**Kick-off: 12 V electric linear actuator, 500 mm stroke, 3000 N**

Farmers, solar installers and workshop owners need to raise lids, tilt panels and move gates where the only power is a 12 V battery. We will sell them a boxed linear actuator at 20,000 a year.

**Duty**
- It pushes and pulls 3000 N over a 500 mm stroke, and runs at 5 mm/s unloaded, at 25% duty.
- It draws no more than 72 W at rated load. The customer's supply limits current to 8 A.
- The load must stay put when the power is cut.
- The customer has two wires and a reversing switch, nothing more. The actuator must stop itself at each end and start back when the wires are swapped.

**Fit**
- Existing mountings have pins 650 mm apart when closed. Their clevises are drilled 8 mm and are 21 mm between the cheeks.
- The rigid parts, cable fitting included, must pass through a space 100 mm by 60 mm.
- First-time buyers have a flat surface and M8 bolts with washers. The box must hold everything else they need.

**Environment**
- Outdoors, IP65, from -20 to +65 °C.

**Weight and cost**
- The boxed kit is to weigh 1.73 kg, the figure our carriers have been given.
- Works cost is to be no more than €30 a kit, packed.

Choice of processes and suppliers is open. Please come back with a layout, the load cases behind it, and a plain verdict on each point above, including any that we miss.

## Design

**150 mm for everything that isn't stroke**

Pins 650 mm apart with 500 mm of stroke leave 150 mm for everything else. I try the motor in line first. A 38 mm motor is 79 mm long, the nut needs 36 mm, and the two eyes take 12 and 18 mm. That is 145 mm, with 5 mm left for gears, bearings and seal. So the motor lies beside the tube, 35 mm from the screw, and a flat gearbox at the rear joins them.

A ball screw would run easily but would also run back under load, and it costs money that €30 doesn't have. I take a single-start trapezoidal screw, 12 mm with 3 mm lead. Its lead angle is atan(3 / (π × 11.1)) = 4.9°, so it holds while thread friction stays above about 0.083.

At a friction of 0.15 the screw needs 3000 N × 5.55 mm × tan 13.7° = 4.1 N·m. Running at 5 mm/s means 100 rpm, and the motor idles near 6200 rpm, so the reduction is 62:1. A worm would do that in one stage, but at about 45% efficiency the motor would need 0.147 N·m, or 8.7 A, which is over the supply's limit. Four spur stages (13:47, 20:40, 14:36, 12:40) at about 72% need 4.1 / 62 / 0.72 = 0.092 N·m. At 0.018 N·m/A plus 0.5 A idle that is 5.6 A, or 67 W. Speed at full load falls to about 3.4 mm/s.

At 8 A the motor gives 0.135 N·m, which becomes 6.0 N·m at the screw and about 4400 N at the rod. That is my jam case.

**Slender parts in compression**

Fully out, 503 mm of screw stands between the front thrust bearing and the nut. I use the stub form of the thread, whose shallow grooves leave a 9.7 mm core. With I = 435 mm⁴, held in the gearbox's two bushes and pinned at the nut, it buckles at 20.2 × 205,000 × 435 / 503² = 7100 N. A 14 mm screw would be stiffer, but it needs a 15 mm bore in the rod, which costs the rod 17% of its stiffness.

The rod is chromed C45 tube, 20 mm outside to suit the clevis and 13 mm inside to pass the screw. In aluminium it would be 0.53 kg lighter and cheaper. But fully out it would buckle at about 4950 N with firm guides and 4200 N if they give, and a freshly greased screw can push 5700 N. Steel is three times as stiff: if the whole 1150 mm between the pins were like the rod, it would buckle at π² × 205,000 × 6450 / 1150² = 9870 N. The aluminium tube round the rear half is nearly as stiff, and I estimate about 9300 N with firm guides and 6500 N if they give as much. The chrome lets the rod live under an outdoor seal.

The nut is phosphor bronze. Its 10.5 turns carry 3000 / (π × 11.1 × 0.9 × 10.5) = 9.1 MPa. Handbooks allow 11 to 17 MPa for steel on bronze at up to 3 m/min, and under load it rubs at 2.4. It screws into the rod and sits in an acetal slider, which runs on two ribs inside the tube. They take the screw's torque at about 160 N each.

**Where the 3000 N goes**

Thrust runs from rod to nut to screw, through a ball thrust bearing on either side of a 6.5 mm web in the gearbox body, then to the cover and its lug. The outer tube carries only side load and torque, so it can be a 1.5 mm extrusion glued 20.5 mm deep into a socket. In a jam each of a bearing's nine balls carries 490 N, or 630 N at the 5700 N that fresh grease allows. A 2.4 mm ball is rated for about 61.6 × 2.4² = 355 N at rest, so a jam will dent the races. The maker must accept that for so slow a screw, or larger bearings must go in.

When the rod pulls, the cover is pulled off the body and three M4 screws hold it. The two beside the lug carry 3000 × 49.7 / 66.2 / 2 = 1130 N each, or 128 MPa. The floors behind the lug and round the bearings are 5 mm thick to spread this load.

The hardest-worked gear tooth is on the last pinion: 6.0 N·m / 16 mm = 375 N over 8.5 mm of face at module 0.8, about 185 MPa. The sintered steel's grade and hardening must be chosen for that and for the flank pressure, which I have yet to work out.

**Making 20,000 a year**

The gearbox body, cover and motor ring are die-cast A380, machined only where something seats. The compound gears and output wheel are sintered, because a press makes finished teeth, and on a compound gear both sets, at one stroke. The motor pinion is the exception: it has only 1.25 mm of metal between tooth root and bore, too little to press well, so it is hobbed from C45 bar. The screw is cut from C45. The slider, end cap, switch strip and wire guard are moulded. Brackets are stamped from 2.5 mm steel and clevis pins cold-headed. Motor, bearings, bushes, switches, seal and fasteners are bought.

**Two wires that know when to stop**

Two normally closed microswitches sit on a strip in the tube's flat side, in series with the motor. A cam on the slider opens one at each end of travel. A diode across each switch passes reverse current, so swapping the wires backs the rod off. No circuit board is needed. Metal stops lie 3 mm beyond each switch.

The wires run under a guard in the gearbox and then in a duct on the strip, clear of gears and slider.

**Rain, and a box that breathes**

The rod displaces π/4 × 20² × 500 = 157 cm³ each stroke. A vent would let water in, so the air passes along the cable's unfilled sheath. The cable's far end must therefore lie somewhere dry. A rubber gasket closes the gearbox, fibre gaskets close the motor joints, and a wiper seals the rod. Rubber covers for the motor end and the nose go in the box, with two brackets and their pins.

**Putting it together**

Pins, dowels and bush are pressed into the body, then the motor goes on with its ring and gaskets. The screw passes through its bearings and is locked with a nut. Drive nut, slider and stop bush follow, then the switch strip, rod, tube and end cap. The wiring, gears and cover close the rear. For service, three screws open the gearbox, and the end cap comes off after one screw and a partable sealant. The tube is glued for good.

**Verdicts**

- *3000 N push and pull:* missed. By the sums the motor has the force, at 5.6 A, but the gearbox hasn't the life. I estimate 140 to 160 MPa at the notches in the gearbox floors, right up to the casting's yield of 160. One-way loads may last, though that needs a fatigue sum, but full push and pull in turn gives a finite life, and a 4400 N jam will yield the notches locally. Thicker floors must be worked out, held at the three screws alone, to outlast full push and pull and a 5700 N jam; they add weight and length.
- *500 mm stroke, 650 mm closed:* met as drawn, but to be checked with the changes in. At the rear stop 11 mm is free between the screw's end and the rod's plug, and the brake, thicker floors and any larger bearings must together add less than that. What they add also brings the slider nearer the end cap at full stroke, which holds the rod less firmly.
- *5 mm/s unloaded:* missed by a little. The sum gives 5.0 before seal, gear and brake drag. The motor must idle faster or the gears reduce less, and either draws more current under load.
- *25% duty:* to be tested. One loaded stroke puts 20 W into the winding for 147 s, about 60 K if it all stays in the 120 g rotor. From 65 °C that makes 125 °C, against 155 °C for class F, but the heat left by earlier strokes must be added.
- *72 W, 8 A:* to be tested. The sum gives 67 W with the screw's friction at 0.15 and no seal or brake drag; the faster motor or gearing takes some of the margin and cold grease could use up the rest. Then friction must be cut, in the grease, screw or gears, as a slower gearing would lose the 5 mm/s.
- *Holds unpowered:* missed. Fresh grease can bring friction near the 0.083 limit, and a lid could then sink on someone. The screw needs a brake that the motor frees and the load locks, good for 3000 N × 3 mm / 2π = 1.4 N·m. Its place and its drag when freed must be worked out; it takes room and money.
- *Stops and reverses on two wires:* met. The switches are rated 10 A against the supply's 8 A, the diodes conduct for only half a second, and tolerances and coasting take 2.4 mm of the 3 mm before a stop.
- *Clevis fit:* met. Both eyes are 8 mm, in parts no wider than 20 mm at the pin, for cheeks 21 mm apart.
- *100 × 60 mm space:* met, about 88 × 50 with the rubber boot and cable fitting.
- *Everything but bolts and washers in the box:* met, with two brackets, two clevis pins and their split pins. Whether these stand a 5700 N jam is still to be worked out.
- *IP65:* to be tested. Under full pull the gearbox seam may open about 0.04 mm between screws, as much as a fibre gasket is squeezed. The cover's gasket is therefore rubber, squeezed 0.2 mm, and three pads on the cover meet the body at the screws to keep them tight. Sealant under the screws' heads shuts their holes. Until a spray test is passed, the boot must be fitted where the actuator pulls in the wet.
- *-20 to +65 °C:* to be tested, cold for the grease's drag and hot for the motor's breaker, which must still hold 5.6 A.
- *1.73 kg:* missed. I estimate 2.46 kg without the carton, 42% over, and the carton, brake and thicker floors will add to it. Can the carriers be given a new figure?
- *€30:* not costed. The trapezoidal screw, sintered gears and castings used mostly as cast serve it; the brake and the steel rod work against it. Quotes for the whole kit must settle it before release.

Apart from those notches, the weakest point is the screw's buckling at full stroke. Freshly greased, at a friction of 0.10, it can push 5700 N at 8 A, and its own 7100 N counts on bushes that don't give. If they do, a jam fully out could bow it, and that can drop a load. Its buckling must be worked out again for 5700 N, with the play in the bushes and the bending of its journals. The rod clears that jam by about 14% if its guides give, but only as drawn. At full stroke they stand 61 mm apart. If the brake and thicker floors take 11 mm of that, the guides give half as much again and the rod buckles at about 5700 N, so it too must be worked out again with them in.

The model that follows has none of the brake, the thicker floors and the faster motor or gearing. Don't release it until they are in, and the thrust bearings, the gear teeth, the kit's brackets and pins, and the buckling of both screw and rod are settled.

design.py (build123d, millimetres) builds the pieces and their assembly, and ends with product, the parts list, where each made piece names the folder of its shop programs. Its other words: bodies: what moves as one, the first standing still; joins: how the copies of a body hold; joints: a tree, each at 0 in the pose drawn; couples: gears, screws, belts and cables; followers: pushed along until they touch; cables: drawn only; order: each copy with the way it comes from, and how far; show: about six seconds of the product at work; stands: false if it is held, hung or bolted down; mounted: what a wall, door or bench holds; beside: lies by the product; carries: the load of its use; yearly: how many are made in a year; spec: the ratings, loads, sizes and flows of such a product; lead: screwed in along its way; aside: pushed off its place meanwhile; drives: what moves each axis; tools: tool points with their payload. Part 1 of 2:

FILE: design.py
"""12 V linear actuator, 500 mm stroke, 3000 N, with its kit of brackets, pins and rubber covers.

The pieces of the actuator have Z along the rod, X toward the tube's flat side and Y up.
A station is a distance along the rod from the gearbox's rear face.
"""
from math import acos, asin, atan2, cos, degrees, dist, pi, radians, sin, sqrt, tan

from build123d import *


# ---- Main sizes
STROKE = 500
PIN_CENTRES = 650
THRUST = 3000
SPEED = 5
PIN_HOLE_D = 8
MOTOR_OFFSET = 35
MOTOR_AXIS = (-MOTOR_OFFSET, 0)
OVERRUN = 3  # from each limit switch to its hard stop: 1.4 for tolerances, 1 for coasting

# ---- Gearbox
CASE_R = 20
CASE_BACK = 22.5
CASE_CORNER_R = 7
CASE_WALL = 2.3
CASE_FLOOR = 3.5
THRUST_FLOOR = 5  # behind the lug and round the thrust bearings
OUTER_DRAFT = 1
INNER_DRAFT = 2
STOCK = 0.4  # left on cast faces that are machined
CAST_FILLET = 0.7
SEAM = 22
GASKET_T = 0.5
GASKET_FITTED = 0.46
GASKET_WEB = 3
SEAM_GASKET_T, SEAM_GASKET_FITTED = 0.8, 0.6  # rubber: a full pull opens the seam by 0.04
SEAM_PAD_D = 7.8  # round the cover screws, where metal meets metal
COVER_H = SEAM - SEAM_GASKET_FITTED
COVER_CHAMFER = 3
COVER_FILLET, COVER_CORNER_R = 2.5, 3.5  # inside
BODY_H = 15
CASE_FRONT = SEAM + BODY_H
CORNER_SCREW = (16.5, 14)
END_SCREW = (-49.7, 0)
CASE_SCREWS = [CORNER_SCREW, (CORNER_SCREW[0], -CORNER_SCREW[1]), END_SCREW]
CASE_SCREW_D = 4
CASE_SCREW_L = 25
CASE_SCREW_HOLE_D = 4.5
CASE_TAP_DEPTH = 8
CASE_DRILL_DEPTH = 10.5
SCREW_BOSS_R = 4
RECESS_R = 4.3
RECESS_DEPTH = 3.4
DOWELS = [(-13.5, -15.5), (-44, 12.5)]
DOWEL_D = 3
DOWEL_L = 10
DOWEL_BOSS_R = 3
DOWEL_DEPTH, DOWEL_ROOM = 5, 0.5
DOWEL_SLOT = 0.4  # the cover's second dowel hole is this much longer, toward the first
PIN_SUPPORT_PLAY = 0.1  # the cover props the gear pins, and only the dowels place it
REAM_STOCK, DRILL_BEYOND = 0.2, 0.6
PRESS = 0.02  # a hole reamed for a pressed pin is this much under size, one for a sliding pin over
LEAD_IN = 0.3
LUG_W = 20
LUG_L = 20
LUG_CORNER = 2.6
LUG_CHAMFER = 1.6
LUG_HOLE_FROM_END = 8
EYE_CHAMFER = 0.5
REAR_PIN = LUG_HOLE_FROM_END - LUG_L
SOCKET_L = 22
SOCKET_WALL = 2.5
SOCKET_PLAY = 0.1  # a side: the wall and the tube's seat are milled, square to the screw
SOCKET_STOCK, SOCKET_DRAFT = 0.3, 0.8  # as cast, at the mouth
SOCKET_SEAT_W, SOCKET_LEAD_IN = 4, 0.4
SOCKET_SLOT = 10  # where the motor passes the socket
WIRE_WINDOW = (14.2, -5)
WIRE_WINDOW_D = 4.9
SLEEVE_D, SLEEVE_BORE, SLEEVE_L = 4.6, 3.8, 6.5

# ---- Outer tube and end cap
TUBE_R = 15
TUBE_BACK = 20
TUBE_CORNER = 8.3  # half the flat, to where its corners begin
TUBE_CORNER_R = 2
TUBE_WALL = 1.5
KEY_W = 3  # two ribs keep the slider from turning, and bear it toward and away from the flat side
KEY_R = 11.7
GROOVE_LIP = (15.85, 17.05, 7.8)  # lips that hold the switch strip: from, to, half their gap
ROD_D = 20
ROD_BORE = 13  # as thick a wall as the screw leaves room for
ROD_SHOWING = 27
ROD_HOLE_FROM_TIP = 9
FRONT_PIN = REAR_PIN + PIN_CENTRES
ROD_TIP = FRONT_PIN + ROD_HOLE_FROM_TIP
CAP_H = 10
CAP_FRONT = ROD_TIP - ROD_SHOWING
TUBE_END = CAP_FRONT - CAP_H
TUBE_FOOT = CASE_FRONT - CASE_FLOOR + THRUST_FLOOR
TUBE_L = TUBE_END - TUBE_FOOT
CAP_SPIGOT_L = 12
CAP_BORE, CAP_LAND = 20.2, 2.5  # the rod's guide is narrowest this far ahead of the tube
CAP_TAB_W, CAP_TAB_T, CAP_PILOT_END = 12, 2.2, 12.5  # the cap's screw taps the tube's wall and pins this tab
WIPER_D, WIPER_W = 26, 4  # rod seal 20 x 26 x 4
KEEPER_D, KEEPER_BORE, KEEPER_T = 27.2, 22.5, 1.5  # welded ring that keeps the seal in
GREASE_ROOM_D = 23
CAP_HOLLOW = (2, 18, 7.5)
WIPER = CAP_H - KEEPER_T - WIPER_W
REAR_TUBE_SCREW = 50
FRONT_TUBE_SCREW = TUBE_END - 7
TUBE_SCREW_D = 2.9
TUBE_SCREW_PILOT = 2.3
TUBE_SCREW_HOLE = 3.2
TUBE_SCREW_SEAT = 21.9  # rim of the countersunk rear screw
TUBE_SCREW_HEAD_D, TUBE_SCREW_RIM, TUBE_SCREW_L = 5.5, 0.4, 9.5  # ISO 7050

# ---- Motor
MOTOR_D = 38
MOTOR_FACE = 44
MOTOR_END = 123
MOTOR_L = MOTOR_END - MOTOR_FACE
MOTOR_CAP_L = 5.5
MOTOR_SEAL_T = 0.7
MOTOR_CAN_L = MOTOR_L - MOTOR_CAP_L - MOTOR_SEAL_T
MOTOR_WALL = 1.5
MOTOR_SHIELD = 6
MOTOR_BOSS_D, MOTOR_BOSS_L = 13, 3
MOTOR_SHAFT_D = 3.175
MOTOR_SCREW_R = 12.5
MOTOR_SCREWS = [(0, MOTOR_SCREW_R), (0, -MOTOR_SCREW_R)]
MOTOR_SCREW_HOLE = 3.4
ARMATURE_D, ARMATURE_FROM, ARMATURE_L = 24, 26, 36
RING_H = MOTOR_FACE - CASE_FRONT - 2 * GASKET_FITTED
RING_SPIGOT_D, RING_SPIGOT_L = 9, 3.3
RING_HOLE_D = 5
LEAD_WINDOW_R, LEAD_WINDOW_D = 12, 7.6
TAB_L, TAB_T, TAB_OFFSET = 6, 0.5, 1.4  # the motor's flat tabs
TAB_WIDTHS = (2.8, 2)  # unequal, so that the plug goes on one way only
MOTOR_PLUG_D, MOTOR_PLUG_L, TAB_GRIP = 6.6, 12, 0.06  # its contacts spring open by the grip

# ---- Cable outlet
OUTLET_ANGLE = 225
OUTLET = SEAM + 4
NOTCH_W, NOTCH_MOUTH, NOTCH_DRAFT, NECK_SQUEEZE = 8, 8.4, 3.5, 0.3
RELIEF_D, RELIEF_L = 9, 14
RELIEF_COLLAR, RELIEF_COLLAR_L = 12, 3.5
CABLE_D = 4.5
WIRE_D = 1.6
STRAIGHT_RUN = 100
AXIS_HEIGHT = -(CASE_R + RELIEF_L + RELIEF_D / 2) * sin(radians(OUTLET_ANGLE))  # the strain relief is the lowest point

# ---- Gear train: module, pinion, wheel, profile shift
STAGES = [(0.5, 13, 47, 0.4), (0.5, 20, 40, 0.2), (0.6, 14, 36, 0.25), (0.8, 12, 40, 0.35)]
PRESSURE_ANGLE = 20
TOOTH_THINNING = 0.05
CENTRES = [m * (pinion + wheel) / 2 for m, pinion, wheel, _ in STAGES]
MAIN_PIN_X = -(CENTRES[3] ** 2 - CENTRES[0] ** 2 + MOTOR_OFFSET ** 2) / (2 * MOTOR_OFFSET)
MAIN_PIN = (MAIN_PIN_X, sqrt(CENTRES[3] ** 2 - MAIN_PIN_X ** 2))
SIDE_PIN_ANGLE = 224
SIDE_PIN = (MAIN_PIN[0] + CENTRES[1] * cos(radians(SIDE_PIN_ANGLE)), MAIN_PIN[1] + CENTRES[1] * sin(radians(SIDE_PIN_ANGLE)))
MAIN_PIN_D, MAIN_PIN_L = 4, 35
SIDE_PIN_D, SIDE_PIN_L = 3, 26
GEAR_PLAY = 0.03  # on the pins
GEAR_FLOAT = 0.2  # along them
MAIN_PIN_SEAT, SIDE_PIN_SEAT = 33, 28  # stations of the body's pin bosses
BOSS_RELIEF = 0.35  # between the side pin's boss and the first wheel's tips
FIRST_WHEEL_W, FIRST_PINION_W = 4, 6
SECOND_WHEEL_W, SECOND_PINION_W = 4.5, 7.5
THIRD_WHEEL_W, THIRD_PINION_W = 6, 9.5
FIRST_GEAR = MAIN_PIN_SEAT - GEAR_FLOAT - FIRST_WHEEL_W - FIRST_PINION_W
SECOND_GEAR = SIDE_PIN_SEAT - GEAR_FLOAT - SECOND_WHEEL_W - SECOND_PINION_W
THIRD_GEAR = FIRST_GEAR - GEAR_FLOAT - THIRD_WHEEL_W - THIRD_PINION_W
PINION, PINION_W = 28.4, 5
WHEEL, WHEEL_W, WHEEL_HUB_D, WHEEL_HUB_L = 7.5, 8.5, 12, 3
WHEEL_SEAT_L = WHEEL_W + WHEEL_HUB_L
WHEEL_PLAY = 0.1
WHEEL_FLOAT = 0.6  # between the shoulder of its flats and the tail bush, which stands proud of the cover's floor

# ---- Wire guard: a roof and fences between the wires and all that turns
GUARD, GUARD_T = SIDE_PIN_SEAT + 0.6, 1.2
GUARD_FENCE_T, GUARD_SKIRT_H, GUARD_SKIRT_ENDS, GUARD_SLOT_W = 1.1, 5.8, (165, 235), 6.8
GUARD_GAP, GUARD_PLAY = 0.6, 0.5  # to gears and washer; to the opening of the gear room
GUARD_TOP, GUARD_END = -2.5, 7  # its edges toward the motor's axis and toward the wire window
GUARD_SCREW, GUARD_SCREW_D, GUARD_SCREW_HOLE = (-20, -14.4), 2.2, 2.4
GUARD_PAD_R, GUARD_PILOT_D, GUARD_PILOT_DEPTH = 2.2, 1.8, 6
CONNECTOR_D, CONNECTOR_L, CONNECTOR_Y = 3.4, 12, -13.4

# ---- Lead screw, stub trapezoidal thread DIN 380 Tr12x3, and its bearings
SCREW_D = 12
SCREW_ROOT_D = 9.7  # the stub thread's thick core keeps the screw from buckling at full stroke
LEAD = 3
FLANK_ANGLE = 30
GROOVE_TIP = 1.2
THRUST_D, THRUST_H, THRUST_WASHER = 16, 5, 1.5  # thrust ball bearing F8-16M
THRUST_SEAT_D = 16.2
WEB, WEB_T = 36.5, 6.5
BEARING_BOSS_D, BEARING_BOSS_TOP = 21, 45.5
JOURNAL_D = 8
JOURNAL_PLAY = 0.03
WEB_BUSH = (JOURNAL_D, 11, 6)
TAIL_D = 5
TAIL_BUSH = (TAIL_D, 8, 5)
TAIL = -1
CENTRE_DEPTH = 1.8
SEAT_D, SEAT_FLATS = 6.8, 5.5
SEAT_END = WHEEL + WHEEL_SEAT_L
LOCK_THREAD_END = 31.2
WASHER_T = 1.6
LOCK_NUT, TIP_NUT = (8, 13, 6.8, 6.8), (6, 10, 5.2, 7)  # thread, across flats, height of the hexagon, whole height
COLLAR = WEB + WEB_T + THRUST_H
NUT = COLLAR + OVERRUN  # the rear hard stop is the nut's head on the front bearing's race
COLLAR_L = 3
COLLAR_END = COLLAR + COLLAR_L
RUN_OUT_D, RUN_OUT_W = SCREW_ROOT_D - 0.1, 5
NUT_L = 36
NUT_AF, NUT_HEAD_L = 17, 10
NUT_BORE, NUT_ROOT_D = 10.2, 12.5
NUT_MOUTH_D, NUT_MOUTH_L = 13, COLLAR_L + 0.5  # passes over the screw's collar
NUT_MOUTH_POINT = NUT_MOUTH_D / 2 / tan(radians(118 / 2))
NUT_SHANK_D = 16  # M16x1 into the rod
ROD_THREAD_L, ROD_CORE_D, ROD_CORE_L, ROD_CORE_CONE = 18, 15, 20, 2
THREAD_END = NUT + NUT_L + STROKE + OVERRUN  # the front hard stop is the nut's end on the steel stop bush
STOP_D, STOP_FLANGE_T, STOP_BARREL_D, STOP_BORE, STOP_L = 12.4, 2, 9.5, 6.1, 10.4
GUIDE_D, GUIDE_BORE, GUIDE_L = 12.75, 9.8, 8
TIP_D, TIP_L = TIP_NUT[0], 10.6
TIP_SHOULDER = THREAD_END + STOP_L
SCREW_END = TIP_SHOULDER + TIP_L
SLIDER_L = 20
SLIDER_HUB_R = 11
SLIDER_PLAY = 0.15
SLIDER_FACE, COLLAR_FACE = 9.8, 8  # the hub and the collars end here, clear of switches and diodes
COLLAR_W, RUNNER_W, SLIDER_LEAD_IN = 3, 2.4, 1
CAM_REACH, CAM_FACE, CAM_T, CAM_RAMP, CAM_RISE = 14.5, 6.8, 2.6, 3.6, 2.1
ROD_START = NUT + SLIDER_L
ROD_L = ROD_TIP - ROD_START
PLUG_D, PLUG_L, PLUG_GRIP, PLUG_HOLE_D = 13.5, 22, 0.02, 9

# ---- Limit switches and their strip
STRIP, STRIP_L, STRIP_W, STRIP_T = TUBE_FOOT, 550, 17.1, 1.2
STRIP_FACE = 17.2
STRIP_NOSE_L, STRIP_NOSE_W = 14, 8  # leads the strip into the tube's groove
STRIP_PEGS, STRIP_PEG_D, STRIP_PEG_L, STRIP_PEG_HOLE = [(STRIP_FACE, 0.5), (STRIP_FACE, 5.5)], 2.4, 3.5, 2.5  # into the gearbox
FOOT_D, FOOT_H = 6.4, 5.5
SWITCH_L, SWITCH_H, SWITCH_T = 20, 9.5, 6.4  # subminiature microswitch
SWITCH_BASE = -4.8
SWITCH_X = STRIP_FACE - SWITCH_T / 2
PEG_PITCH, PEG_HEIGHT, PEG_D, PEG_L, PEG_PLAY = 9.5, 2.9, 2.4, 5, 0.1
LEVER_L, LEVER_W, LEVER_T, LEVER_HUMP_R = 19, 3, 0.3, 1.5
LEVER_PIVOT, LEVER_PIVOT_Y, PLUNGER_AT = 7.5, 4.95, 6
# Heights of the lever's crown: the cam's flat lies midway between open and solid, 0.8 from each
CROWN_FREE, CROWN_OPEN, CROWN_SOLID = 9, 7.6, 6
HUMP_DROP = LEVER_PIVOT_Y + LEVER_HUMP_R - CROWN_SOLID
LEVER_FREE, LEVER_OPEN = (degrees(asin((crown - CROWN_SOLID) / LEVER_L)) for crown in (CROWN_FREE, CROWN_OPEN))
CAM_SLOPE = CAM_RISE / CAM_RAMP
CAM_TRIP = (CAM_FACE + CAM_RISE - CROWN_OPEN - LEVER_HUMP_R * (sqrt(1 + CAM_SLOPE ** 2) - 1)) / CAM_SLOPE  # how far up the ramp the stroke ends
SWITCH_INSET = CAM_TRIP + LEVER_L * cos(radians(LEVER_OPEN)) + HUMP_DROP * sin(radians(LEVER_OPEN)) - LEVER_PIVOT
SWITCHES = [NUT + SWITCH_INSET, NUT + STROKE + SLIDER_L - SWITCH_INSET]
TERMINAL_PITCH, TERMINAL_L, TERMINAL_W, TERMINAL_T = 16, 3.3, 2.2, 0.5
DIODE_D, DIODE_L, DIODE_LEAD_D = 5.2, 7.5, 1.2  # DO-201
DIODE_Y = -7.45
WIRE_WAY = SWITCH_BASE - WIRE_D / 2
DUCT_W, DUCT_H, DUCT_WALL, DUCT_GAP, DUCT_LEAN = 2.1, 3.7, 1.1, 8, 10  # holds two wires, one on the other; the tube's wall shuts it

# ---- Kit
BRACKET_L, BRACKET_GAP, BRACKET_T, BRACKET_BEND_R = 60, 21.5, 2.5, 2.5
BRACKET_EYE = (49, 36)
BRACKET_EYE_R, BRACKET_EYE_D = 9, 8.5
BRACKET_TOE, BRACKET_HEEL = 14, 6
BRACKET_BOLTS, BRACKET_BOLT_D = (13, 48), 8.5  # M8 with washers
CLEVIS_D, CLEVIS_L, CLEVIS_HEAD_D, CLEVIS_HEAD_H = 7.8, 34, 12, 2.5
CLEVIS_HOLE_D, CLEVIS_HOLE_AT = 3, 29.5
SPLIT_PIN_D, SPLIT_PIN_L, SPLIT_PIN_EYE_R = 1.8, 28, 1.6
RUBBER_WALL = 1.5
BOOT_STRETCH, NOSE_STRETCH = 1.06, 1.2  # in girth, once they are pulled on
NIPPLE_AT, NIPPLE_D, NIPPLE_BORE, NIPPLE_L = 18, 12, 7.5, 4.5
# The boot is sized to the actuator: pushed home on the motor, and 3 % shorter for its stretch, it covers the seam and has its nipple on the cable outlet
BOOT_POCKET_L = NIPPLE_AT + round((MOTOR_END + MOTOR_BOSS_L - OUTLET) * sqrt(BOOT_STRETCH))
BOOT_NECK_L, BOOT_END_R, BOOT_NECK_FLARE, BOOT_BLEND = 12, 3.8, 0.8, 9
BOOT_L = BOOT_POCKET_L + BOOT_NECK_L
BOOT_BEAD, BOOT_BEAD_W, BOOT_LIP_W = 1.1, 4.5, 2.5
NOSE_H, NOSE_BEAD, NOSE_BEAD_W, NOSE_HOLE_D = 26, 0.8, 2, 17.5
TIE_D, TIE_SIZE = 1.3, (24, 13)


# ======== Outlines

def polar(radius, angle, centre=(0, 0)):
    return (centre[0] + radius * cos(radians(angle)), centre[1] + radius * sin(radians(angle)))


def belt_normals(circles):
    """The way that each straight of a belt faces, from each circle to the next."""
    return [degrees(atan2(b[1] - a[1], b[0] - a[0]) - acos((a[2] - b[2]) / dist(a[:2], b[:2]))) for a, b in zip(circles, circles[1:] + circles[:1])]


def belt(circles, grow=0):
    """The face inside a taut line round circles (x, y, r), listed anticlockwise."""
    pairs, normals = zip(circles, circles[1:] + circles[:1]), belt_normals(circles)
    with BuildSketch() as face:
        with BuildLine():
            for k, (a, b) in enumerate(pairs):
                CenterArc(a[:2], a[2] + grow, normals[k - 1], (normals[k] - normals[k - 1]) % 360)
                Line(polar(a[2] + grow, normals[k], a), polar(b[2] + grow, normals[k], b))
        make_face()
    return face.sketch


def corners(back, half, radius):
    return [(back - radius, -half, radius), (back - radius, half, radius)]


def relaxed(circles, stretch):
    return [tuple(size / stretch for size in circle) for circle in circles]


CASE_CIRCLES = [(*MOTOR_AXIS, CASE_R), *corners(CASE_BACK, CASE_R - CASE_CORNER_R, CASE_CORNER_R)]
TUBE_CIRCLES = [(0, 0, TUBE_R), *corners(TUBE_BACK, TUBE_CORNER, TUBE_CORNER_R)]


def case_outline(grow=0):
    return belt(CASE_CIRCLES, grow)


def teardrop(grow=0):
    return belt(TUBE_CIRCLES, grow)


def keys(play=0):
    """The tube's two ribs, or the grooves that run on them."""
    with BuildSketch() as ribs:
        with Locations((0, TUBE_R), (0, -TUBE_R)):
            RectangleRounded(KEY_W + 2 * play, 2 * (TUBE_R - KEY_R + play), 0.4 + play)
    return ribs.sketch


def tip_radius(stage, wheel=True):
    module, small, large, shift = STAGES[stage]
    return module * (large / 2 + 1 - shift if wheel else small / 2 + 1 + shift)


def screw_lands(radius):
    """A land round each cover screw that runs out through the nearest walls."""
    run = 4 * radius
    with BuildSketch() as lands:
        for x, y in CASE_SCREWS[:2]:
            with Locations((x + run / 2 - radius, y + (run / 2 - radius) * y / abs(y))):
                RectangleRounded(run, run, radius)
        with Locations((END_SCREW[0] - run / 2, 0)):
            SlotCenterToCenter(run, 2 * radius)
    return lands.sketch


def gear_room(wall=CASE_WALL, screw_r=SCREW_BOSS_R, dowel_r=DOWEL_BOSS_R, corner_r=1.6):
    """The opening of both gearbox halves, less their screw and dowel bosses."""
    with BuildSketch() as room:
        add(case_outline(-wall))
        add(screw_lands(screw_r), mode=Mode.SUBTRACT)
        for x, y in DOWELS:
            outward = degrees(atan2(y, min(x + MOTOR_OFFSET, 0)))
            with Locations(polar(dowel_r, outward, (x, y))):
                SlotCenterToCenter(2 * dowel_r, 2 * dowel_r, rotation=outward, mode=Mode.SUBTRACT)
        offset(amount=-corner_r)
        offset(amount=corner_r)
    return room.sketch


def teeth(module, count, shift):
    """Involute spur teeth, the first centred on X."""
    pitch_r, angle = module * count / 2, radians(PRESSURE_ANGLE)
    base_r = pitch_r * cos(angle)
    tip_r, root_r = pitch_r + module * (1 + shift), pitch_r - module * (1.25 - shift)
    foot_r = root_r + 0.22 * module
    thickness = module * (pi / 2 + 2 * shift * tan(angle)) - TOOTH_THINNING

    def half(radius):
        roll = acos(min(base_r / radius, 1))
        return degrees(thickness / (2 * pitch_r) + tan(angle) - angle - tan(roll) + roll)

    start_r = base_r if base_r > foot_r + 0.05 else foot_r
    radii = [start_r + (tip_r - start_r) * (k / 4) ** 1.5 for k in range(5)]
    step = 360 / count
    with BuildLine() as tooth:
        for side in (-1, 1):
            Spline([polar(r, side * half(r)) for r in radii])
            if start_r > foot_r:
                Line(polar(foot_r, side * half(foot_r)), polar(start_r, side * half(start_r)))
        ThreePointArc(polar(tip_r, -half(tip_r)), (tip_r, 0), polar(tip_r, half(tip_r)))
        ThreePointArc(polar(foot_r, half(foot_r)), polar(root_r, step / 2), polar(foot_r, step - half(foot_r)))
    with BuildSketch() as outline:
        make_face([edge.rotate(Axis.Z, k * step) for k in range(count) for edge in tooth.edges()])
    return outline.sketch


def pinion_teeth(stage):
    module, count, _, shift = STAGES[stage]
    return teeth(module, count, shift)


def wheel_teeth(stage):
    module, _, count, shift = STAGES[stage]
    return teeth(module, count, -shift)


def level(sketch, z):
    return sketch.moved(Location((0, 0, z)))


def turned(*points):
    """A solid of revolution about Z from its half section (radius, z)."""
    with BuildPart() as solid:
        with BuildSketch(Plane.XZ):
            Polygon(*points, align=None)
        revolve(axis=Axis.Z)
    return solid.part


def drafted(outline, start, end, draft):
    """An outline at start, drawn to end and narrowing on the way."""
    with BuildPart() as prism:
        extrude(outline, abs(end - start), taper=draft)
        if end < start:
            mirror(about=Plane.XY, mode=Mode.REPLACE)
    return level(prism.part, start)


def drafted_pin(diameter, start, end, draft=INNER_DRAFT):
    """A boss or a cored hole that has this diameter at start and narrows toward end."""
    return turned((0, start), (diameter / 2, start), (diameter / 2 - abs(end - start) * tan(radians(draft)), end), (0, end))


def bore(diameter, mouth, bottom, lead_in=LEAD_IN):
    """A machined hole with a chamfered mouth."""
    way = 1 if bottom > mouth else -1
    return turned((0, mouth), (diameter / 2 + lead_in, mouth), (diameter / 2, mouth + way * lead_in), (diameter / 2, bottom), (0, bottom))


def reamed(diameter, mouth, bottom):
    """A blind reamed hole; its drill goes a little further."""
    with BuildPart() as hole:
        add(bore(diameter, mouth, bottom))
        add(rod(round(diameter - REAM_STOCK, 1), mouth, bottom + DRILL_BEYOND * (1 if bottom > mouth else -1)))
    return hole.part


def pocket(outline, mouth, floor, draft, radius=CAST_FILLET):
    """A cast pocket with a fillet round its floor."""
    with BuildPart() as room:
        add(drafted(outline, mouth, floor, draft))
        fillet(room.edges().filter_by_position(Axis.Z, floor - 0.01, floor + 0.01), radius)
    return room.part


def rod(diameter, start, end):
    return turned((0, start), (diameter / 2, start), (diameter / 2, end), (0, end))


def eye(width):
    """A pin hole along Y, countersunk at both ends."""
    r, half = PIN_HOLE_D / 2, width / 2
    return turned((0, -half), (r + EYE_CHAMFER, -half), (r, EYE_CHAMFER - half), (r, half - EYE_CHAMFER), (r + EYE_CHAMFER, half), (0, half)).rotate(Axis.X, 90)


def thread_grooves(root_d, mouth_d, start, turns):
    """The groove of the trapezoidal thread, one solid a turn, from start on X."""
    flare = abs(mouth_d - root_d) / 2 * tan(radians(FLANK_ANGLE / 2))
    with BuildPart() as one_turn:
        with BuildLine() as path:
            Helix(LEAD, LEAD, root_d / 2)
        with BuildSketch(Plane.XZ):
            Polygon((root_d / 2, -GROOVE_TIP / 2), (mouth_d / 2, -GROOVE_TIP / 2 - flare), (mouth_d / 2, GROOVE_TIP / 2 + flare), (root_d / 2, GROOVE_TIP / 2), align=None)
        sweep(path=path.line, is_frenet=True)
    return [level(one_turn.part, start + k * LEAD) for k in range(turns)]


# ======== Gearbox

MAIN_BOSS = THIRD_GEAR - GEAR_FLOAT
SIDE_BOSS = SECOND_GEAR - GEAR_FLOAT
MAIN_PIN_BOTTOM = CASE_FRONT - MAIN_PIN_L - 0.3
SIDE_PIN_BOTTOM = CASE_FRONT - SIDE_PIN_L - 0.5
TAIL_SEAT = WHEEL - WHEEL_HUB_L - WHEEL_FLOAT - TAIL_BUSH[2]
LUG_CORE_D = 7.4
LUG_POCKET_D, LUG_POCKET_PITCH, LUG_POCKET_END = 4.2, 11, -6  # cored from inside
HUB_ROOM_D = WHEEL_HUB_D + 2  # the cover's floor is sunk round the output wheel's hub
LEAD_WINDOW = polar(LEAD_WINDOW_R, OUTLET_ANGLE)
LUG_AT_EYE = LUG_W + 2 * (REAR_PIN + PIN_HOLE_D / 2 + EYE_CHAMFER) * tan(radians(OUTER_DRAFT))
DOWEL_LINE = degrees(atan2(DOWELS[1][1] - DOWELS[0][1], DOWELS[1][0] - DOWELS[0][0]))


def lug_core():
    """The side core that leaves the lug's hole small."""
    return drafted_pin(LUG_CORE_D, -LUG_W / 2 - 1, LUG_W / 2 + 1, 2.3).moved(Location((0, 0, REAR_PIN), (90, 0, 0)))


def cover_casting():
    top = SEAM + STOCK
    with BuildSketch() as lug:
        Rectangle(LUG_W, LUG_W)
        chamfer(lug.vertices(), LUG_CORNER)
        fillet(lug.vertices(), 2.5)
    with BuildPart() as cover:
        add(drafted(case_outline(), top, 0, OUTER_DRAFT))
        chamfer(cover.edges().group_by(Axis.Z)[0], COVER_CHAMFER)
        # Rear lug
        add(drafted(lug.sketch, 0, -LUG_L, OUTER_DRAFT))
        chamfer(cover.edges().group_by(Axis.Z)[0], LUG_CHAMFER)
        fillet([e for e in cover.edges().filter_by_position(Axis.Z, -0.01, 0.01) if e.center().length < 0.7 * LUG_W], LUG_CHAMFER)
        add(lug_core(), mode=Mode.SUBTRACT)
        # Gear room; the wide fillet round its floor leads the thrust into the screw bosses
        add(pocket(gear_room(corner_r=COVER_CORNER_R), top, THRUST_FLOOR, INNER_DRAFT, COVER_FILLET), mode=Mode.SUBTRACT)
        add(drafted(screw_lands(RECESS_R + 0.2), 0, RECESS_DEPTH, 3), mode=Mode.SUBTRACT)
        # Bosses for the gear pins and cored holes
        with Locations(MAIN_PIN):
            add(drafted_pin(MAIN_PIN_D + 4.4, CASE_FLOOR, MAIN_BOSS + STOCK, 4))
        with Locations(SIDE_PIN):
            add(drafted_pin(SIDE_PIN_D + 3.8, CASE_FLOOR, SIDE_BOSS + STOCK))
        with Locations(*CASE_SCREWS):
            add(drafted_pin(CASE_SCREW_D, top, RECESS_DEPTH), mode=Mode.SUBTRACT)
        add(drafted_pin(HUB_ROOM_D, THRUST_FLOOR, CASE_FLOOR, 10), mode=Mode.SUBTRACT)
        add(drafted_pin(TAIL_BUSH[1] - 2 * STOCK, CASE_FLOOR, TAIL_SEAT + STOCK, 4), mode=Mode.SUBTRACT)
        add(drafted_pin(TAIL_D + 1, TAIL_SEAT + STOCK, LUG_POCKET_END, 4), mode=Mode.SUBTRACT)
        with GridLocations(LUG_POCKET_PITCH, LUG_POCKET_PITCH, 2, 2):
            add(drafted_pin(LUG_POCKET_D, THRUST_FLOOR, LUG_POCKET_END - 1), mode=Mode.SUBTRACT)
    return cover.part


def make_gearbox_cover():
    with BuildPart() as cover:
        add(cover_casting())
        split(bisect_by=Plane.XY.offset(COVER_H), keep=Keep.BOTTOM)
        for centre, diameter, top, bottom in ((MAIN_PIN, MAIN_PIN_D, MAIN_BOSS, MAIN_PIN_BOTTOM), (SIDE_PIN, SIDE_PIN_D, SIDE_BOSS, SIDE_PIN_BOTTOM)):
            with Locations(centre):
                add(rod(10, top, top + 1), mode=Mode.SUBTRACT)
                add(bore(diameter + PIN_SUPPORT_PLAY, top, bottom), mode=Mode.SUBTRACT)
        with Locations(*DOWELS):
            add(reamed(DOWEL_D + PRESS, COVER_H, COVER_H - DOWEL_DEPTH - DOWEL_ROOM), mode=Mode.SUBTRACT)
        with BuildSketch(Plane.XY.offset(COVER_H)):
            with Locations(DOWELS[1]):
                SlotCenterToCenter(DOWEL_SLOT, DOWEL_D + PRESS, rotation=DOWEL_LINE)
        extrude(amount=-DOWEL_DEPTH - DOWEL_ROOM, mode=Mode.SUBTRACT)
        with Locations(*CASE_SCREWS):
            add(rod(SEAM_PAD_D, COVER_H - 1, SEAM))
            add(rod(CASE_SCREW_HOLE_D, 0, SEAM), mode=Mode.SUBTRACT)
        add(bore(TAIL_BUSH[1], CASE_FLOOR, TAIL_SEAT), mode=Mode.SUBTRACT)
        with Locations((0, 0, REAR_PIN)):
            add(eye(LUG_AT_EYE), mode=Mode.SUBTRACT)
    return cover.part


BODY_FLOOR = BODY_H - CASE_FLOOR
BODY_TOP = BODY_H + SOCKET_L
BODY_SEAT = TUBE_FOOT - SEAM
SOCKET_DEPTH = BODY_TOP - BODY_SEAT
BODY_MAIN_BOSS, BODY_SIDE_BOSS = MAIN_PIN_SEAT - SEAM, SIDE_PIN_SEAT - SEAM
BODY_WEB = WEB - SEAM
BODY_BOSS_TOP = BEARING_BOSS_TOP - SEAM
BODY_GUARD_PAD = GUARD + GUARD_T - SEAM
BODY_MOTOR_SCREWS = [(x - MOTOR_OFFSET, y) for x, y in MOTOR_SCREWS]
BODY_LEAD_WINDOW = polar(LEAD_WINDOW_R, OUTLET_ANGLE, MOTOR_AXIS)


def outlet_notch():
    with BuildPart() as notch:
        with BuildSketch(Plane.XY.offset(-STOCK)):
            with Locations(polar(CASE_R - CASE_WALL / 2, OUTLET_ANGLE, MOTOR_AXIS)):
                Rectangle(3.5 * CASE_WALL, NOTCH_MOUTH, rotation=OUTLET_ANGLE)
        extrude(amount=NOTCH_W + STOCK, taper=NOTCH_DRAFT)
    return notch.part


def body_casting():
    with BuildSketch() as slot:
        with Locations((-TUBE_R, 0)):
            Rectangle(SOCKET_SLOT, SOCKET_SLOT)
    with BuildSketch() as guard_pad:
        with Locations((GUARD_SCREW[0] - GUARD_PAD_R, GUARD_SCREW[1] + GUARD_PAD_R)):
            RectangleRounded(4 * GUARD_PAD_R, CASE_R - 1 + GUARD_SCREW[1] + GUARD_PAD_R, 2, align=(Align.MIN, Align.MAX))
    with BuildPart() as side_boss:
        with Locations(SIDE_PIN):
            add(drafted_pin(SIDE_PIN_D + 3.2, BODY_FLOOR, BODY_SIDE_BOSS - STOCK))
        with Locations(MAIN_PIN):
            add(drafted_pin(2 * (tip_radius(0) + BOSS_RELIEF), BODY_FLOOR, BODY_SIDE_BOSS - STOCK, -OUTER_DRAFT), mode=Mode.SUBTRACT)
    with BuildPart() as socket:
        add(drafted(teardrop(SOCKET_WALL), BODY_H, BODY_TOP, OUTER_DRAFT))
        with Locations(MOTOR_AXIS):
            add(drafted_pin(MOTOR_D + 1.4, BODY_TOP, BODY_H, OUTER_DRAFT), mode=Mode.SUBTRACT)
        add(drafted(teardrop(SOCKET_PLAY - SOCKET_STOCK), BODY_TOP, BODY_SEAT + STOCK, SOCKET_DRAFT), mode=Mode.SUBTRACT)
        add(drafted(slot.sketch, BODY_TOP, BODY_SEAT, OUTER_DRAFT), mode=Mode.SUBTRACT)
    with BuildPart() as body:
        extrude(level(case_outline(1), -STOCK), BODY_H + STOCK)
        add(socket.part)
        add(drafted(case_outline(), -STOCK, BODY_TOP + 1, OUTER_DRAFT), mode=Mode.INTERSECT)
        # Gear room, cable notch, and bosses for the gear pins and thrust bearings
        add(pocket(gear_room(), -STOCK, BODY_FLOOR, INNER_DRAFT), mode=Mode.SUBTRACT)
        add(outlet_notch(), mode=Mode.SUBTRACT)
        with Locations(MAIN_PIN):
            add(drafted_pin(MAIN_PIN_D + 4.4, BODY_FLOOR, BODY_MAIN_BOSS - STOCK, 10))
        add(side_boss.part)
        add(drafted(guard_pad.sketch, BODY_FLOOR, BODY_GUARD_PAD, INNER_DRAFT))
        add(drafted_pin(BEARING_BOSS_D + 0.6, BODY_H, BODY_BOSS_TOP))
        # Cored holes
        add(drafted_pin(THRUST_SEAT_D - 2 * STOCK, BODY_FLOOR, BODY_WEB - STOCK, 4), mode=Mode.SUBTRACT)
        add(drafted_pin(THRUST_SEAT_D - 2 * STOCK, BODY_BOSS_TOP, BODY_WEB + WEB_T + STOCK, 4), mode=Mode.SUBTRACT)
        add(drafted_pin(WEB_BUSH[1] - 2 * STOCK, BODY_FLOOR, BODY_BOSS_TOP, 3), mode=Mode.SUBTRACT)
        for centre, diameter in ((MOTOR_AXIS, RING_SPIGOT_D - 2 * STOCK), (BODY_LEAD_WINDOW, LEAD_WINDOW_D + 0.5), (WIRE_WINDOW, WIRE_WINDOW_D + 0.5)):
            with Locations(centre):
                add(drafted_pin(diameter, BODY_FLOOR, BODY_SEAT + STOCK, 4), mode=Mode.SUBTRACT)
        with Locations(*CASE_SCREWS):
            add(drafted_pin(3, -STOCK, 6), mode=Mode.SUBTRACT)
    return body.part


def make_gearbox_body():
    with BuildPart() as body:
        add(body_casting())
        split(bisect_by=Plane.XY, keep=Keep.TOP)
        for centre, diameter, top in ((MAIN_PIN, MAIN_PIN_D, BODY_MAIN_BOSS), (SIDE_PIN, SIDE_PIN_D, BODY_SIDE_BOSS)):
            with Locations(centre):
                add(rod(10, top - 1, top), mode=Mode.SUBTRACT)
                add(bore(diameter - PRESS, top, BODY_H), mode=Mode.SUBTRACT)
        with Locations(*DOWELS):
            add(reamed(DOWEL_D - PRESS, 0, DOWEL_DEPTH + DOWEL_ROOM), mode=Mode.SUBTRACT)
        with Locations(*CASE_SCREWS):
            add(bore(CASE_SCREW_D, 0, CASE_TAP_DEPTH), mode=Mode.SUBTRACT)
            add(rod(3.3, 0, CASE_DRILL_DEPTH), mode=Mode.SUBTRACT)
        with Locations(MOTOR_AXIS):
            add(rod(RING_SPIGOT_D, BODY_FLOOR, BODY_H), mode=Mode.SUBTRACT)
        with Locations(*BODY_MOTOR_SCREWS):
            add(rod(MOTOR_SCREW_HOLE, BODY_FLOOR, BODY_H), mode=Mode.SUBTRACT)
        add(bore(THRUST_SEAT_D, BODY_FLOOR, BODY_WEB), mode=Mode.SUBTRACT)
        add(bore(THRUST_SEAT_D, BODY_BOSS_TOP, BODY_WEB + WEB_T), mode=Mode.SUBTRACT)
        add(bore(WEB_BUSH[1], BODY_WEB, BODY_WEB + WEB_T), mode=Mode.SUBTRACT)
        # The tube's seat with its lead-in, and holes for the strip's pegs and the guard's screw
        with BuildSketch(Plane.XY.offset(BODY_SEAT)):
            add(teardrop(SOCKET_PLAY))
            offset(amount=-SOCKET_SEAT_W, kind=Kind.INTERSECTION, mode=Mode.SUBTRACT)
        extrude(amount=SOCKET_DEPTH, mode=Mode.SUBTRACT)
        add(drafted(teardrop(SOCKET_PLAY + SOCKET_LEAD_IN), BODY_TOP, BODY_TOP - 2 * SOCKET_LEAD_IN, 45), mode=Mode.SUBTRACT)
        with Locations(*STRIP_PEGS):
            add(rod(STRIP_PEG_HOLE, BODY_FLOOR, BODY_SEAT + STOCK), mode=Mode.SUBTRACT)
        with Locations(GUARD_SCREW):
            add(rod(GUARD_PILOT_D, BODY_GUARD_PAD, BODY_GUARD_PAD + GUARD_PILOT_DEPTH), mode=Mode.SUBTRACT)
        with Locations(Plane.YZ.offset(TUBE_SCREW_SEAT).shift_origin((TUBE_SCREW_SEAT, 0, REAR_TUBE_SCREW - SEAM))):
            add(bore(TUBE_SCREW_HOLE, 1, -3, 1 + (TUBE_SCREW_HEAD_D - TUBE_SCREW_HOLE) / 2), mode=Mode.SUBTRACT)
    return body.part


def cover_gasket_outline():
    with BuildSketch() as gasket:
        add(case_outline(0.1))
        add(gear_room(GASKET_WEB, CASE_SCREW_HOLE_D / 2 + GASKET_WEB + 0.1, DOWEL_D / 2 + GASKET_WEB + 0.1, 0.8), mode=Mode.SUBTRACT)
        with Locations(*CASE_SCREWS):
            Circle(SEAM_PAD_D / 2 + 0.1, mode=Mode.SUBTRACT)
        with Locations(*DOWELS):
            Circle(DOWEL_D / 2 + 0.05, mode=Mode.SUBTRACT)
    return gasket.sketch


def make_cover_gasket():
    with BuildPart() as gasket:
        extrude(cover_gasket_outline(), SEAM_GASKET_T)
    return gasket.part


def motor_gasket_outline():
    with BuildSketch() as gasket:
        Circle(MOTOR_D / 2)
        Circle(MOTOR_BOSS_D / 2 + 0.25, mode=Mode.SUBTRACT)
        SlotCenterPoint(polar(LEAD_WINDOW_R / 2, OUTLET_ANGLE), LEAD_WINDOW, LEAD_WINDOW_D, mode=Mode.SUBTRACT)
        with Locations(*MOTOR_SCREWS):
            Circle(MOTOR_SCREW_HOLE / 2, mode=Mode.SUBTRACT)
    return gasket.sketch


def make_motor_gasket():
    with BuildPart() as gasket:
        extrude(motor_gasket_outline(), GASKET_T)
    return gasket.part


RING_BORE = MOTOR_BOSS_D + 0.04
RING_SPIGOT = RING_SPIGOT_D - 0.04
RING_BORE_DEPTH = 3


def ring_casting():
    top = RING_H + STOCK
    with BuildPart() as ring:
        add(drafted_pin(MOTOR_D + 0.2, top, 0))
        add(drafted_pin(RING_SPIGOT + 3 * STOCK, 0, -RING_SPIGOT_L, 3))
        # Cored seat, pockets and holes
        add(drafted_pin(RING_BORE - 2 * STOCK, top, RING_H - RING_BORE_DEPTH + STOCK, 4), mode=Mode.SUBTRACT)
        add(drafted_pin(RING_HOLE_D + 0.6, top, -RING_SPIGOT_L, 3), mode=Mode.SUBTRACT)
        with Locations(*[polar(MOTOR_SCREW_R, OUTLET_ANGLE + 45 * k) for k in (2, 3, 4, 6, 7)]):
            add(drafted_pin(7, top, 2, 4), mode=Mode.SUBTRACT)
        with Locations(*MOTOR_SCREWS):
            add(drafted_pin(MOTOR_SCREW_HOLE + 0.6, top, 0, 3), mode=Mode.SUBTRACT)
        with Locations(LEAD_WINDOW):
            add(drafted_pin(LEAD_WINDOW_D + 0.4, top, 0, 3), mode=Mode.SUBTRACT)
    return ring.part


def make_motor_ring():
    with BuildPart() as ring:
        add(ring_casting())
        add(turned((0, -RING_SPIGOT_L), (RING_SPIGOT / 2 - LEAD_IN, -RING_SPIGOT_L), (RING_SPIGOT / 2, LEAD_IN - RING_SPIGOT_L), (RING_SPIGOT / 2, 0),
                   (MOTOR_D, 0), (MOTOR_D, RING_H), (0, RING_H)), mode=Mode.INTERSECT)
        add(bore(RING_BORE, RING_H, RING_H - RING_BORE_DEPTH), mode=Mode.SUBTRACT)
    return ring.part


def make_strain_relief():
    """Moulded onto the cable; X runs out along it from the motor's axis."""
    inner_r = CASE_R - CASE_WALL - 0.2
    with BuildPart() as relief:
        # Collar outside the wall, neck in the notch
        with BuildSketch(Plane.XY.offset(-RELIEF_COLLAR / 2)):
            with Locations((CASE_R, 0)):
                RectangleRounded(2 * RELIEF_COLLAR_L, RELIEF_COLLAR, 0.8)
            Circle(CASE_R, mode=Mode.SUBTRACT)
        extrude(amount=RELIEF_COLLAR)
        with BuildSketch(Plane.YZ.offset(inner_r - 0.5)):
            Trapezoid(NOTCH_MOUTH + 2 * NECK_SQUEEZE, NOTCH_W + 2 * NECK_SQUEEZE, 90 - NOTCH_DRAFT)
        extrude(amount=CASE_WALL + 2)
        # Flange inside the wall
        with BuildSketch(Plane.XY.offset(-NOTCH_W / 2)):
            with Locations((inner_r, 0)):
                Rectangle(4, RELIEF_COLLAR - 1)
            Circle(inner_r, mode=Mode.INTERSECT)
        extrude(amount=NOTCH_W + 1.5)
        # Ribbed tail
        with Locations(Plane.YZ):
            add(rod(RELIEF_D - 1.6, CASE_R, CASE_R + RELIEF_L))
            for k in range(4):
                add(rod(RELIEF_D, CASE_R + RELIEF_L - 2.6 * k - 1.6, CASE_R + RELIEF_L - 2.6 * k))
            add(rod(CABLE_D, 0, CASE_R + RELIEF_L), mode=Mode.SUBTRACT)
    return relief.part


GUARD_SKIRT_R = tip_radius(1) + GUARD_GAP + GUARD_FENCE_T
GUARD_FENCES = [(MOTOR_AXIS, tip_radius(0, wheel=False) + GUARD_GAP), (MAIN_PIN, tip_radius(0) + GUARD_GAP), ((0, 0), THRUST_D / 2 + GUARD_GAP)]


def make_wire_guard():
    """The wires cross the gearbox between its roof and the floor; its skirt keeps the cable's cores off the second gear"""
    with BuildSketch() as roof:
        with Locations(SIDE_PIN):
            Circle(GUARD_SKIRT_R)
        with Locations((SIDE_PIN[0], 0)):
            Rectangle(GUARD_END - SIDE_PIN[0], CASE_R, align=(Align.MIN, Align.MAX))
        with Locations((0, GUARD_TOP)):
            Rectangle(6 * CASE_R, CASE_R, align=(Align.CENTER, Align.MIN), mode=Mode.SUBTRACT)
        add(gear_room(CASE_WALL + GUARD_PLAY, SCREW_BOSS_R + GUARD_PLAY, DOWEL_BOSS_R + GUARD_PLAY), mode=Mode.INTERSECT)
        for centre, radius in GUARD_FENCES:
            with Locations(centre):
                Circle(radius, mode=Mode.SUBTRACT)
        SlotCenterPoint((SIDE_PIN[0], 0), SIDE_PIN, GUARD_SLOT_W, mode=Mode.SUBTRACT)
    with BuildSketch() as fences:
        for centre, radius in GUARD_FENCES:
            with Locations(centre):
                Circle(radius + GUARD_FENCE_T)
        add(roof.sketch, mode=Mode.INTERSECT)
    with BuildSketch() as skirt:
        with Locations(SIDE_PIN):
            Circle(GUARD_SKIRT_R)
            Circle(GUARD_SKIRT_R - GUARD_FENCE_T, mode=Mode.SUBTRACT)
            Polygon((0, 0), *[polar(CASE_R, angle) for angle in GUARD_SKIRT_ENDS], align=None, mode=Mode.INTERSECT)
    with BuildPart() as guard:
        extrude(roof.sketch, GUARD_T)
        add(drafted(fences.sketch, GUARD_T, CASE_FRONT - CASE_FLOOR - GUARD - 0.2, 1))
        add(drafted(skirt.sketch, 0, -GUARD_SKIRT_H, 1))
        with Locations(GUARD_SCREW):
            add(rod(GUARD_SCREW_HOLE, 0, GUARD_T), mode=Mode.SUBTRACT)
    return guard.part


# ======== Gears

def compound_gear(stage, pinion_w, wheel_w, pin_d):
    """The wheel of one stage in one piece with the pinion of the next."""
    with BuildPart() as gear:
        extrude(pinion_teeth(stage + 1), pinion_w)
        extrude(level(wheel_teeth(stage), pinion_w), wheel_w)
        add(rod(pin_d, 0, pinion_w + wheel_w), mode=Mode.SUBTRACT)
    return gear.part

def make_first_gear():
    return compound_gear(0, FIRST_PINION_W, FIRST_WHEEL_W, MAIN_PIN_D + GEAR_PLAY)


def make_second_gear():
    return compound_gear(1, SECOND_PINION_W, SECOND_WHEEL_W, SIDE_PIN_D + GEAR_PLAY)


def make_third_gear():
    return compound_gear(2, THIRD_PINION_W, THIRD_WHEEL_W, MAIN_PIN_D + GEAR_PLAY)


PINION_BORE = MOTOR_SHAFT_D - 0.03


def make_motor_pinion():
    with BuildPart() as pinion:
        extrude(pinion_teeth(0), PINION_W)
        add(bore(PINION_BORE, PINION_W, 0), mode=Mode.SUBTRACT)
    return pinion.part


def wheel_hole():
    with BuildSketch() as hole:
        Circle((SEAT_D + WHEEL_PLAY) / 2)
        Rectangle(2 * SEAT_D, SEAT_FLATS + WHEEL_PLAY, mode=Mode.INTERSECT)
    return hole.sketch


def wheel_hub():
    """Alike on both sides, so that the wheel goes on either way round."""
    with BuildPart() as hub:
        add(rod(WHEEL_HUB_D + 4, 0, WHEEL_W))
        add(rod(WHEEL_HUB_D, -WHEEL_HUB_L, WHEEL_SEAT_L))
        fillet(hub.edges().filter_by(GeomType.CIRCLE).filter_by_position(Axis.Z, -0.01, WHEEL_W + 0.01).group_by(SortBy.RADIUS)[0], 0.6)
    return hub.part


def make_output_wheel():
    with BuildPart() as wheel:
        extrude(wheel_teeth(3), WHEEL_W)
        add(wheel_hub())
        extrude(wheel_hole(), WHEEL_SEAT_L, both=True, mode=Mode.SUBTRACT)
    return wheel.part


# ======== Screw, nut and rod

THREAD_START = COLLAR_END + RUN_OUT_W
JOURNAL = JOURNAL_D - JOURNAL_PLAY
SCREW_TAIL_OUTLINE = [
    (TAIL_D / 2 - 0.5, TAIL), ((TAIL_D - JOURNAL_PLAY) / 2, TAIL + 0.5), ((TAIL_D - JOURNAL_PLAY) / 2, WHEEL),
    (SEAT_D / 2 - LEAD_IN, WHEEL), (SEAT_D / 2, WHEEL + LEAD_IN), (SEAT_D / 2, SEAT_END),
    (JOURNAL / 2, SEAT_END + 0.6), (JOURNAL / 2, COLLAR), (SCREW_D / 2, COLLAR)]
SCREW_TIP_OUTLINE = [(SCREW_D / 2, THREAD_END), (TIP_D / 2, THREAD_END), (TIP_D / 2, SCREW_END - 0.7), (TIP_D / 2 - 0.7, SCREW_END)]
TIP_THREAD = TIP_SHOULDER - 1.5


def make_lead_screw():
    """Z is the station; hidden in the tube."""
    centre_r = CENTRE_DEPTH * tan(radians(30))
    with BuildPart() as screw:
        add(turned((0, TAIL + CENTRE_DEPTH), (centre_r, TAIL), *SCREW_TAIL_OUTLINE, (SCREW_D / 2, COLLAR_END), (RUN_OUT_D / 2, COLLAR_END), (RUN_OUT_D / 2, THREAD_START),
                   (SCREW_D / 2, THREAD_START), *SCREW_TIP_OUTLINE, (centre_r, SCREW_END), (0, SCREW_END - CENTRE_DEPTH)))
        with BuildSketch(Plane.XY.offset(WHEEL)):
            Rectangle(SCREW_D, SCREW_D)
            Rectangle(SCREW_D, SEAT_FLATS, mode=Mode.SUBTRACT)
        extrude(amount=WHEEL_SEAT_L, mode=Mode.SUBTRACT)
        first = NUT + LEAD / 2
        add(thread_grooves(SCREW_ROOT_D, SCREW_D + 0.4, first, int((THREAD_END - first) / LEAD) + 2), mode=Mode.SUBTRACT)
    return screw.part


def make_drive_nut():
    r = NUT_SHANK_D / 2
    with BuildPart() as nut:
        with BuildSketch():
            RegularPolygon(NUT_AF / 2, 6, major_radius=False, rotation=30)
        extrude(amount=NUT_HEAD_L)
        add(turned((0, NUT_HEAD_L), (r, NUT_HEAD_L), (r, NUT_L - 0.7), (r - 0.7, NUT_L), (0, NUT_L)))
        cone = (NUT_MOUTH_D - NUT_BORE) / NUT_MOUTH_D * NUT_MOUTH_POINT
        add(turned((0, 0), (NUT_MOUTH_D / 2, 0), (NUT_MOUTH_D / 2, NUT_MOUTH_L), (NUT_BORE / 2, NUT_MOUTH_L + cone), (NUT_BORE / 2, NUT_L), (0, NUT_L)), mode=Mode.SUBTRACT)
        add(thread_grooves(NUT_ROOT_D, NUT_BORE - 0.4, -LEAD, NUT_L // LEAD + 3), mode=Mode.SUBTRACT)
    return nut.part


def make_slider():
    """Three collars run in the tube's bore, and runners on the flanks of its ribs; the cam trips the switches and touches nothing else"""
    with BuildSketch() as collar:
        add(teardrop(-TUBE_WALL - SLIDER_PLAY))
        split(bisect_by=Plane.YZ.offset(COLLAR_FACE), keep=Keep.BOTTOM)
        add(keys(SLIDER_PLAY), mode=Mode.SUBTRACT)
    with BuildSketch() as runners:
        add(collar.sketch)
        Rectangle(KEY_W + 2 * (SLIDER_PLAY + RUNNER_W), 2 * TUBE_R, mode=Mode.INTERSECT)
    nose, flare = SLIDER_L - SLIDER_LEAD_IN, SLIDER_LEAD_IN * tan(radians(20))
    with BuildPart() as lead_in:
        add(drafted(teardrop(-TUBE_WALL - SLIDER_PLAY), nose, SLIDER_L, 20))
        split(bisect_by=Plane.YZ.offset(COLLAR_FACE), keep=Keep.BOTTOM)
        add(drafted(keys(SLIDER_PLAY + flare), SLIDER_L, nose, 20), mode=Mode.SUBTRACT)
    with BuildPart() as slider:
        add(rod(2 * SLIDER_HUB_R, 0, SLIDER_L))
        split(bisect_by=Plane.YZ.offset(SLIDER_FACE), keep=Keep.BOTTOM)
        extrude(runners.sketch, nose)
        for k in range(3):
            start = k * (SLIDER_L - COLLAR_W) / 2
            extrude(level(collar.sketch, start), min(COLLAR_W, nose - start))
        add(lead_in.part)
        with BuildSketch(Plane.YZ):
            Polygon((CAM_FACE + CAM_RISE, 0), (CAM_FACE + CAM_T, 0), (CAM_FACE + CAM_T, SLIDER_L), (CAM_FACE + CAM_RISE, SLIDER_L),
                    (CAM_FACE, SLIDER_L - CAM_RAMP), (CAM_FACE, CAM_RAMP), align=None)
        extrude(amount=CAM_REACH)
        add(drafted_pin(NUT_SHANK_D + 0.4, SLIDER_L, 0, 0.5), mode=Mode.SUBTRACT)
        with BuildSketch():
            RegularPolygon(NUT_AF / 2 + 0.12, 6, major_radius=False, rotation=30)
        extrude(amount=NUT_HEAD_L, taper=0.6, mode=Mode.SUBTRACT)
    return slider.part


STOP_OUTLINE = [(STOP_D / 2, 0), (STOP_D / 2, STOP_FLANGE_T), (STOP_BARREL_D / 2, STOP_FLANGE_T), (STOP_BARREL_D / 2, STOP_L - LEAD_IN), (STOP_BARREL_D / 2 - LEAD_IN, STOP_L)]


def make_stop_bush():
    """Its flange is the front hard stop, and its barrel takes that load past the tip guide to the tip nut"""
    with BuildPart() as bush:
        add(turned((0, 0), *STOP_OUTLINE, (0, STOP_L)))
        add(rod(STOP_BORE, 0, STOP_L), mode=Mode.SUBTRACT)
    return bush.part


def make_tip_guide():
    """Keeps the screw's free end in the middle of the rod"""
    with BuildPart() as guide:
        add(drafted_pin(GUIDE_D, 0, GUIDE_L, 0.6))
        chamfer(guide.edges().sort_by(Axis.Z)[-1], 0.4)
        add(drafted_pin(GUIDE_BORE, 0, GUIDE_L, 0.6), mode=Mode.SUBTRACT)
    return guide.part


ROD_CHAMFER = 0.8


def make_rod():
    with BuildPart() as tube:
        add(rod(ROD_D, 0, ROD_L))
        chamfer(tube.edges().sort_by(Axis.Z)[-1], ROD_CHAMFER)
        add(rod(ROD_BORE, 0, ROD_L), mode=Mode.SUBTRACT)
        add(turned((0, 0), (ROD_CORE_D / 2, 0), (ROD_CORE_D / 2, ROD_CORE_L), (ROD_BORE / 2, ROD_CORE_L + ROD_CORE_CONE), (0, ROD_CORE_L + ROD_CORE_CONE)), mode=Mode.SUBTRACT)
        add(bore(NUT_SHANK_D, 0, ROD_THREAD_L), mode=Mode.SUBTRACT)  # M16x1, set with thread lock
        add(bore(PLUG_D, ROD_L, ROD_L - PLUG_L), mode=Mode.SUBTRACT)
        with Locations((0, 0, ROD_L - ROD_HOLE_FROM_TIP)):
            add(eye(ROD_D), mode=Mode.SUBTRACT)
    return tube.part


def make_rod_plug():
    """Shuts the rod. The pin bears in the rod's wall alone; the plug stops on a shoulder, and its wider hole allows 5 degrees of twist."""
    with BuildPart() as plug:
        add(rod(PLUG_D + PLUG_GRIP, 0, PLUG_L))
        chamfer(plug.edges().filter_by(GeomType.CIRCLE), 0.5)
        with Locations((0, 0, PLUG_L - ROD_HOLE_FROM_TIP)):
            Cylinder(PLUG_HOLE_D / 2, 2 * ROD_D, rotation=(90, 0, 0), mode=Mode.SUBTRACT)
    return plug.part


# ======== Tube, cap and switch strip

def tube_section():
    start, end, gap = GROOVE_LIP
    with BuildSketch() as void:
        add(teardrop(-TUBE_WALL))
        add(keys(), mode=Mode.SUBTRACT)
        with Locations(((start + end) / 2, gap + 2), ((start + end) / 2, -gap - 2)):
            RectangleRounded(end - start, 4, 0.5, mode=Mode.SUBTRACT)
    with BuildSketch() as section:
        add(teardrop())
        add(void.sketch, mode=Mode.SUBTRACT)
    return section.sketch


def side_hole(diameter, z, start, end):
    """A hole along X."""
    return rod(diameter, start, end).moved(Location((0, 0, z), (0, 90, 0)))


def make_outer_tube():
    with BuildPart() as tube:
        extrude(tube_section(), TUBE_L)
        for station in (REAR_TUBE_SCREW, FRONT_TUBE_SCREW):
            add(side_hole(TUBE_SCREW_PILOT, station - TUBE_FOOT, TUBE_BACK - TUBE_WALL - 0.5, TUBE_BACK), mode=Mode.SUBTRACT)
    return tube.part


CAP_PLAY = 0.1
CAP_TAB = TUBE_BACK - TUBE_WALL - CAP_PLAY - CAP_TAB_T


def cap_moulding():
    with BuildSketch() as tab:
        with Locations((CAP_TAB + CAP_TAB_T / 2, 0)):
            RectangleRounded(CAP_TAB_T, CAP_TAB_W, 0.6)
    with BuildSketch() as hollow:
        with Locations((CAP_TAB, 0)):
            RectangleRounded(*CAP_HOLLOW[:2], 0.8, align=(Align.MAX, Align.CENTER))
    with BuildPart() as cap:
        add(drafted(teardrop(0.2), 0, CAP_H, 1))
        fillet(cap.edges().group_by(Axis.Z)[-1], 0.8)
        # Spigot, screw tab and the hollow behind it
        add(drafted_pin(2 * (TUBE_R - TUBE_WALL - CAP_PLAY), 0, -CAP_SPIGOT_L, 0.6))
        add(drafted(keys(0.25), -CAP_SPIGOT_L, 0, 0.6), mode=Mode.SUBTRACT)
        add(drafted(tab.sketch, 0, -CAP_SPIGOT_L, 0.6))
        add(drafted(hollow.sketch, 0, CAP_HOLLOW[2], 1), mode=Mode.SUBTRACT)
        # Guide bore, grease room, and the seats of the seal and its keeper
        add(drafted_pin(CAP_BORE, CAP_LAND, -CAP_SPIGOT_L, -0.5), mode=Mode.SUBTRACT)
        add(drafted_pin(GREASE_ROOM_D, CAP_H, CAP_LAND, 1), mode=Mode.SUBTRACT)
        add(bore(WIPER_D, CAP_H - KEEPER_T, WIPER), mode=Mode.SUBTRACT)
        add(rod(KEEPER_D + 0.1, CAP_H - KEEPER_T, CAP_H), mode=Mode.SUBTRACT)
    return cap.part


def make_end_cap():
    with BuildPart() as cap:
        add(cap_moulding())
        add(side_hole(TUBE_SCREW_PILOT, FRONT_TUBE_SCREW - TUBE_END, CAP_PILOT_END, TUBE_BACK), mode=Mode.SUBTRACT)
    return cap.part


def make_seal_keeper():
    with BuildPart() as keeper:
        add(rod(KEEPER_D, 0, KEEPER_T))
        add(rod(KEEPER_BORE, 0, KEEPER_T), mode=Mode.SUBTRACT)
    return keeper.part


STRIP_PLANE = Plane((0, 0, 0), x_dir=(0, 0, 1), z_dir=(-1, 0, 0))
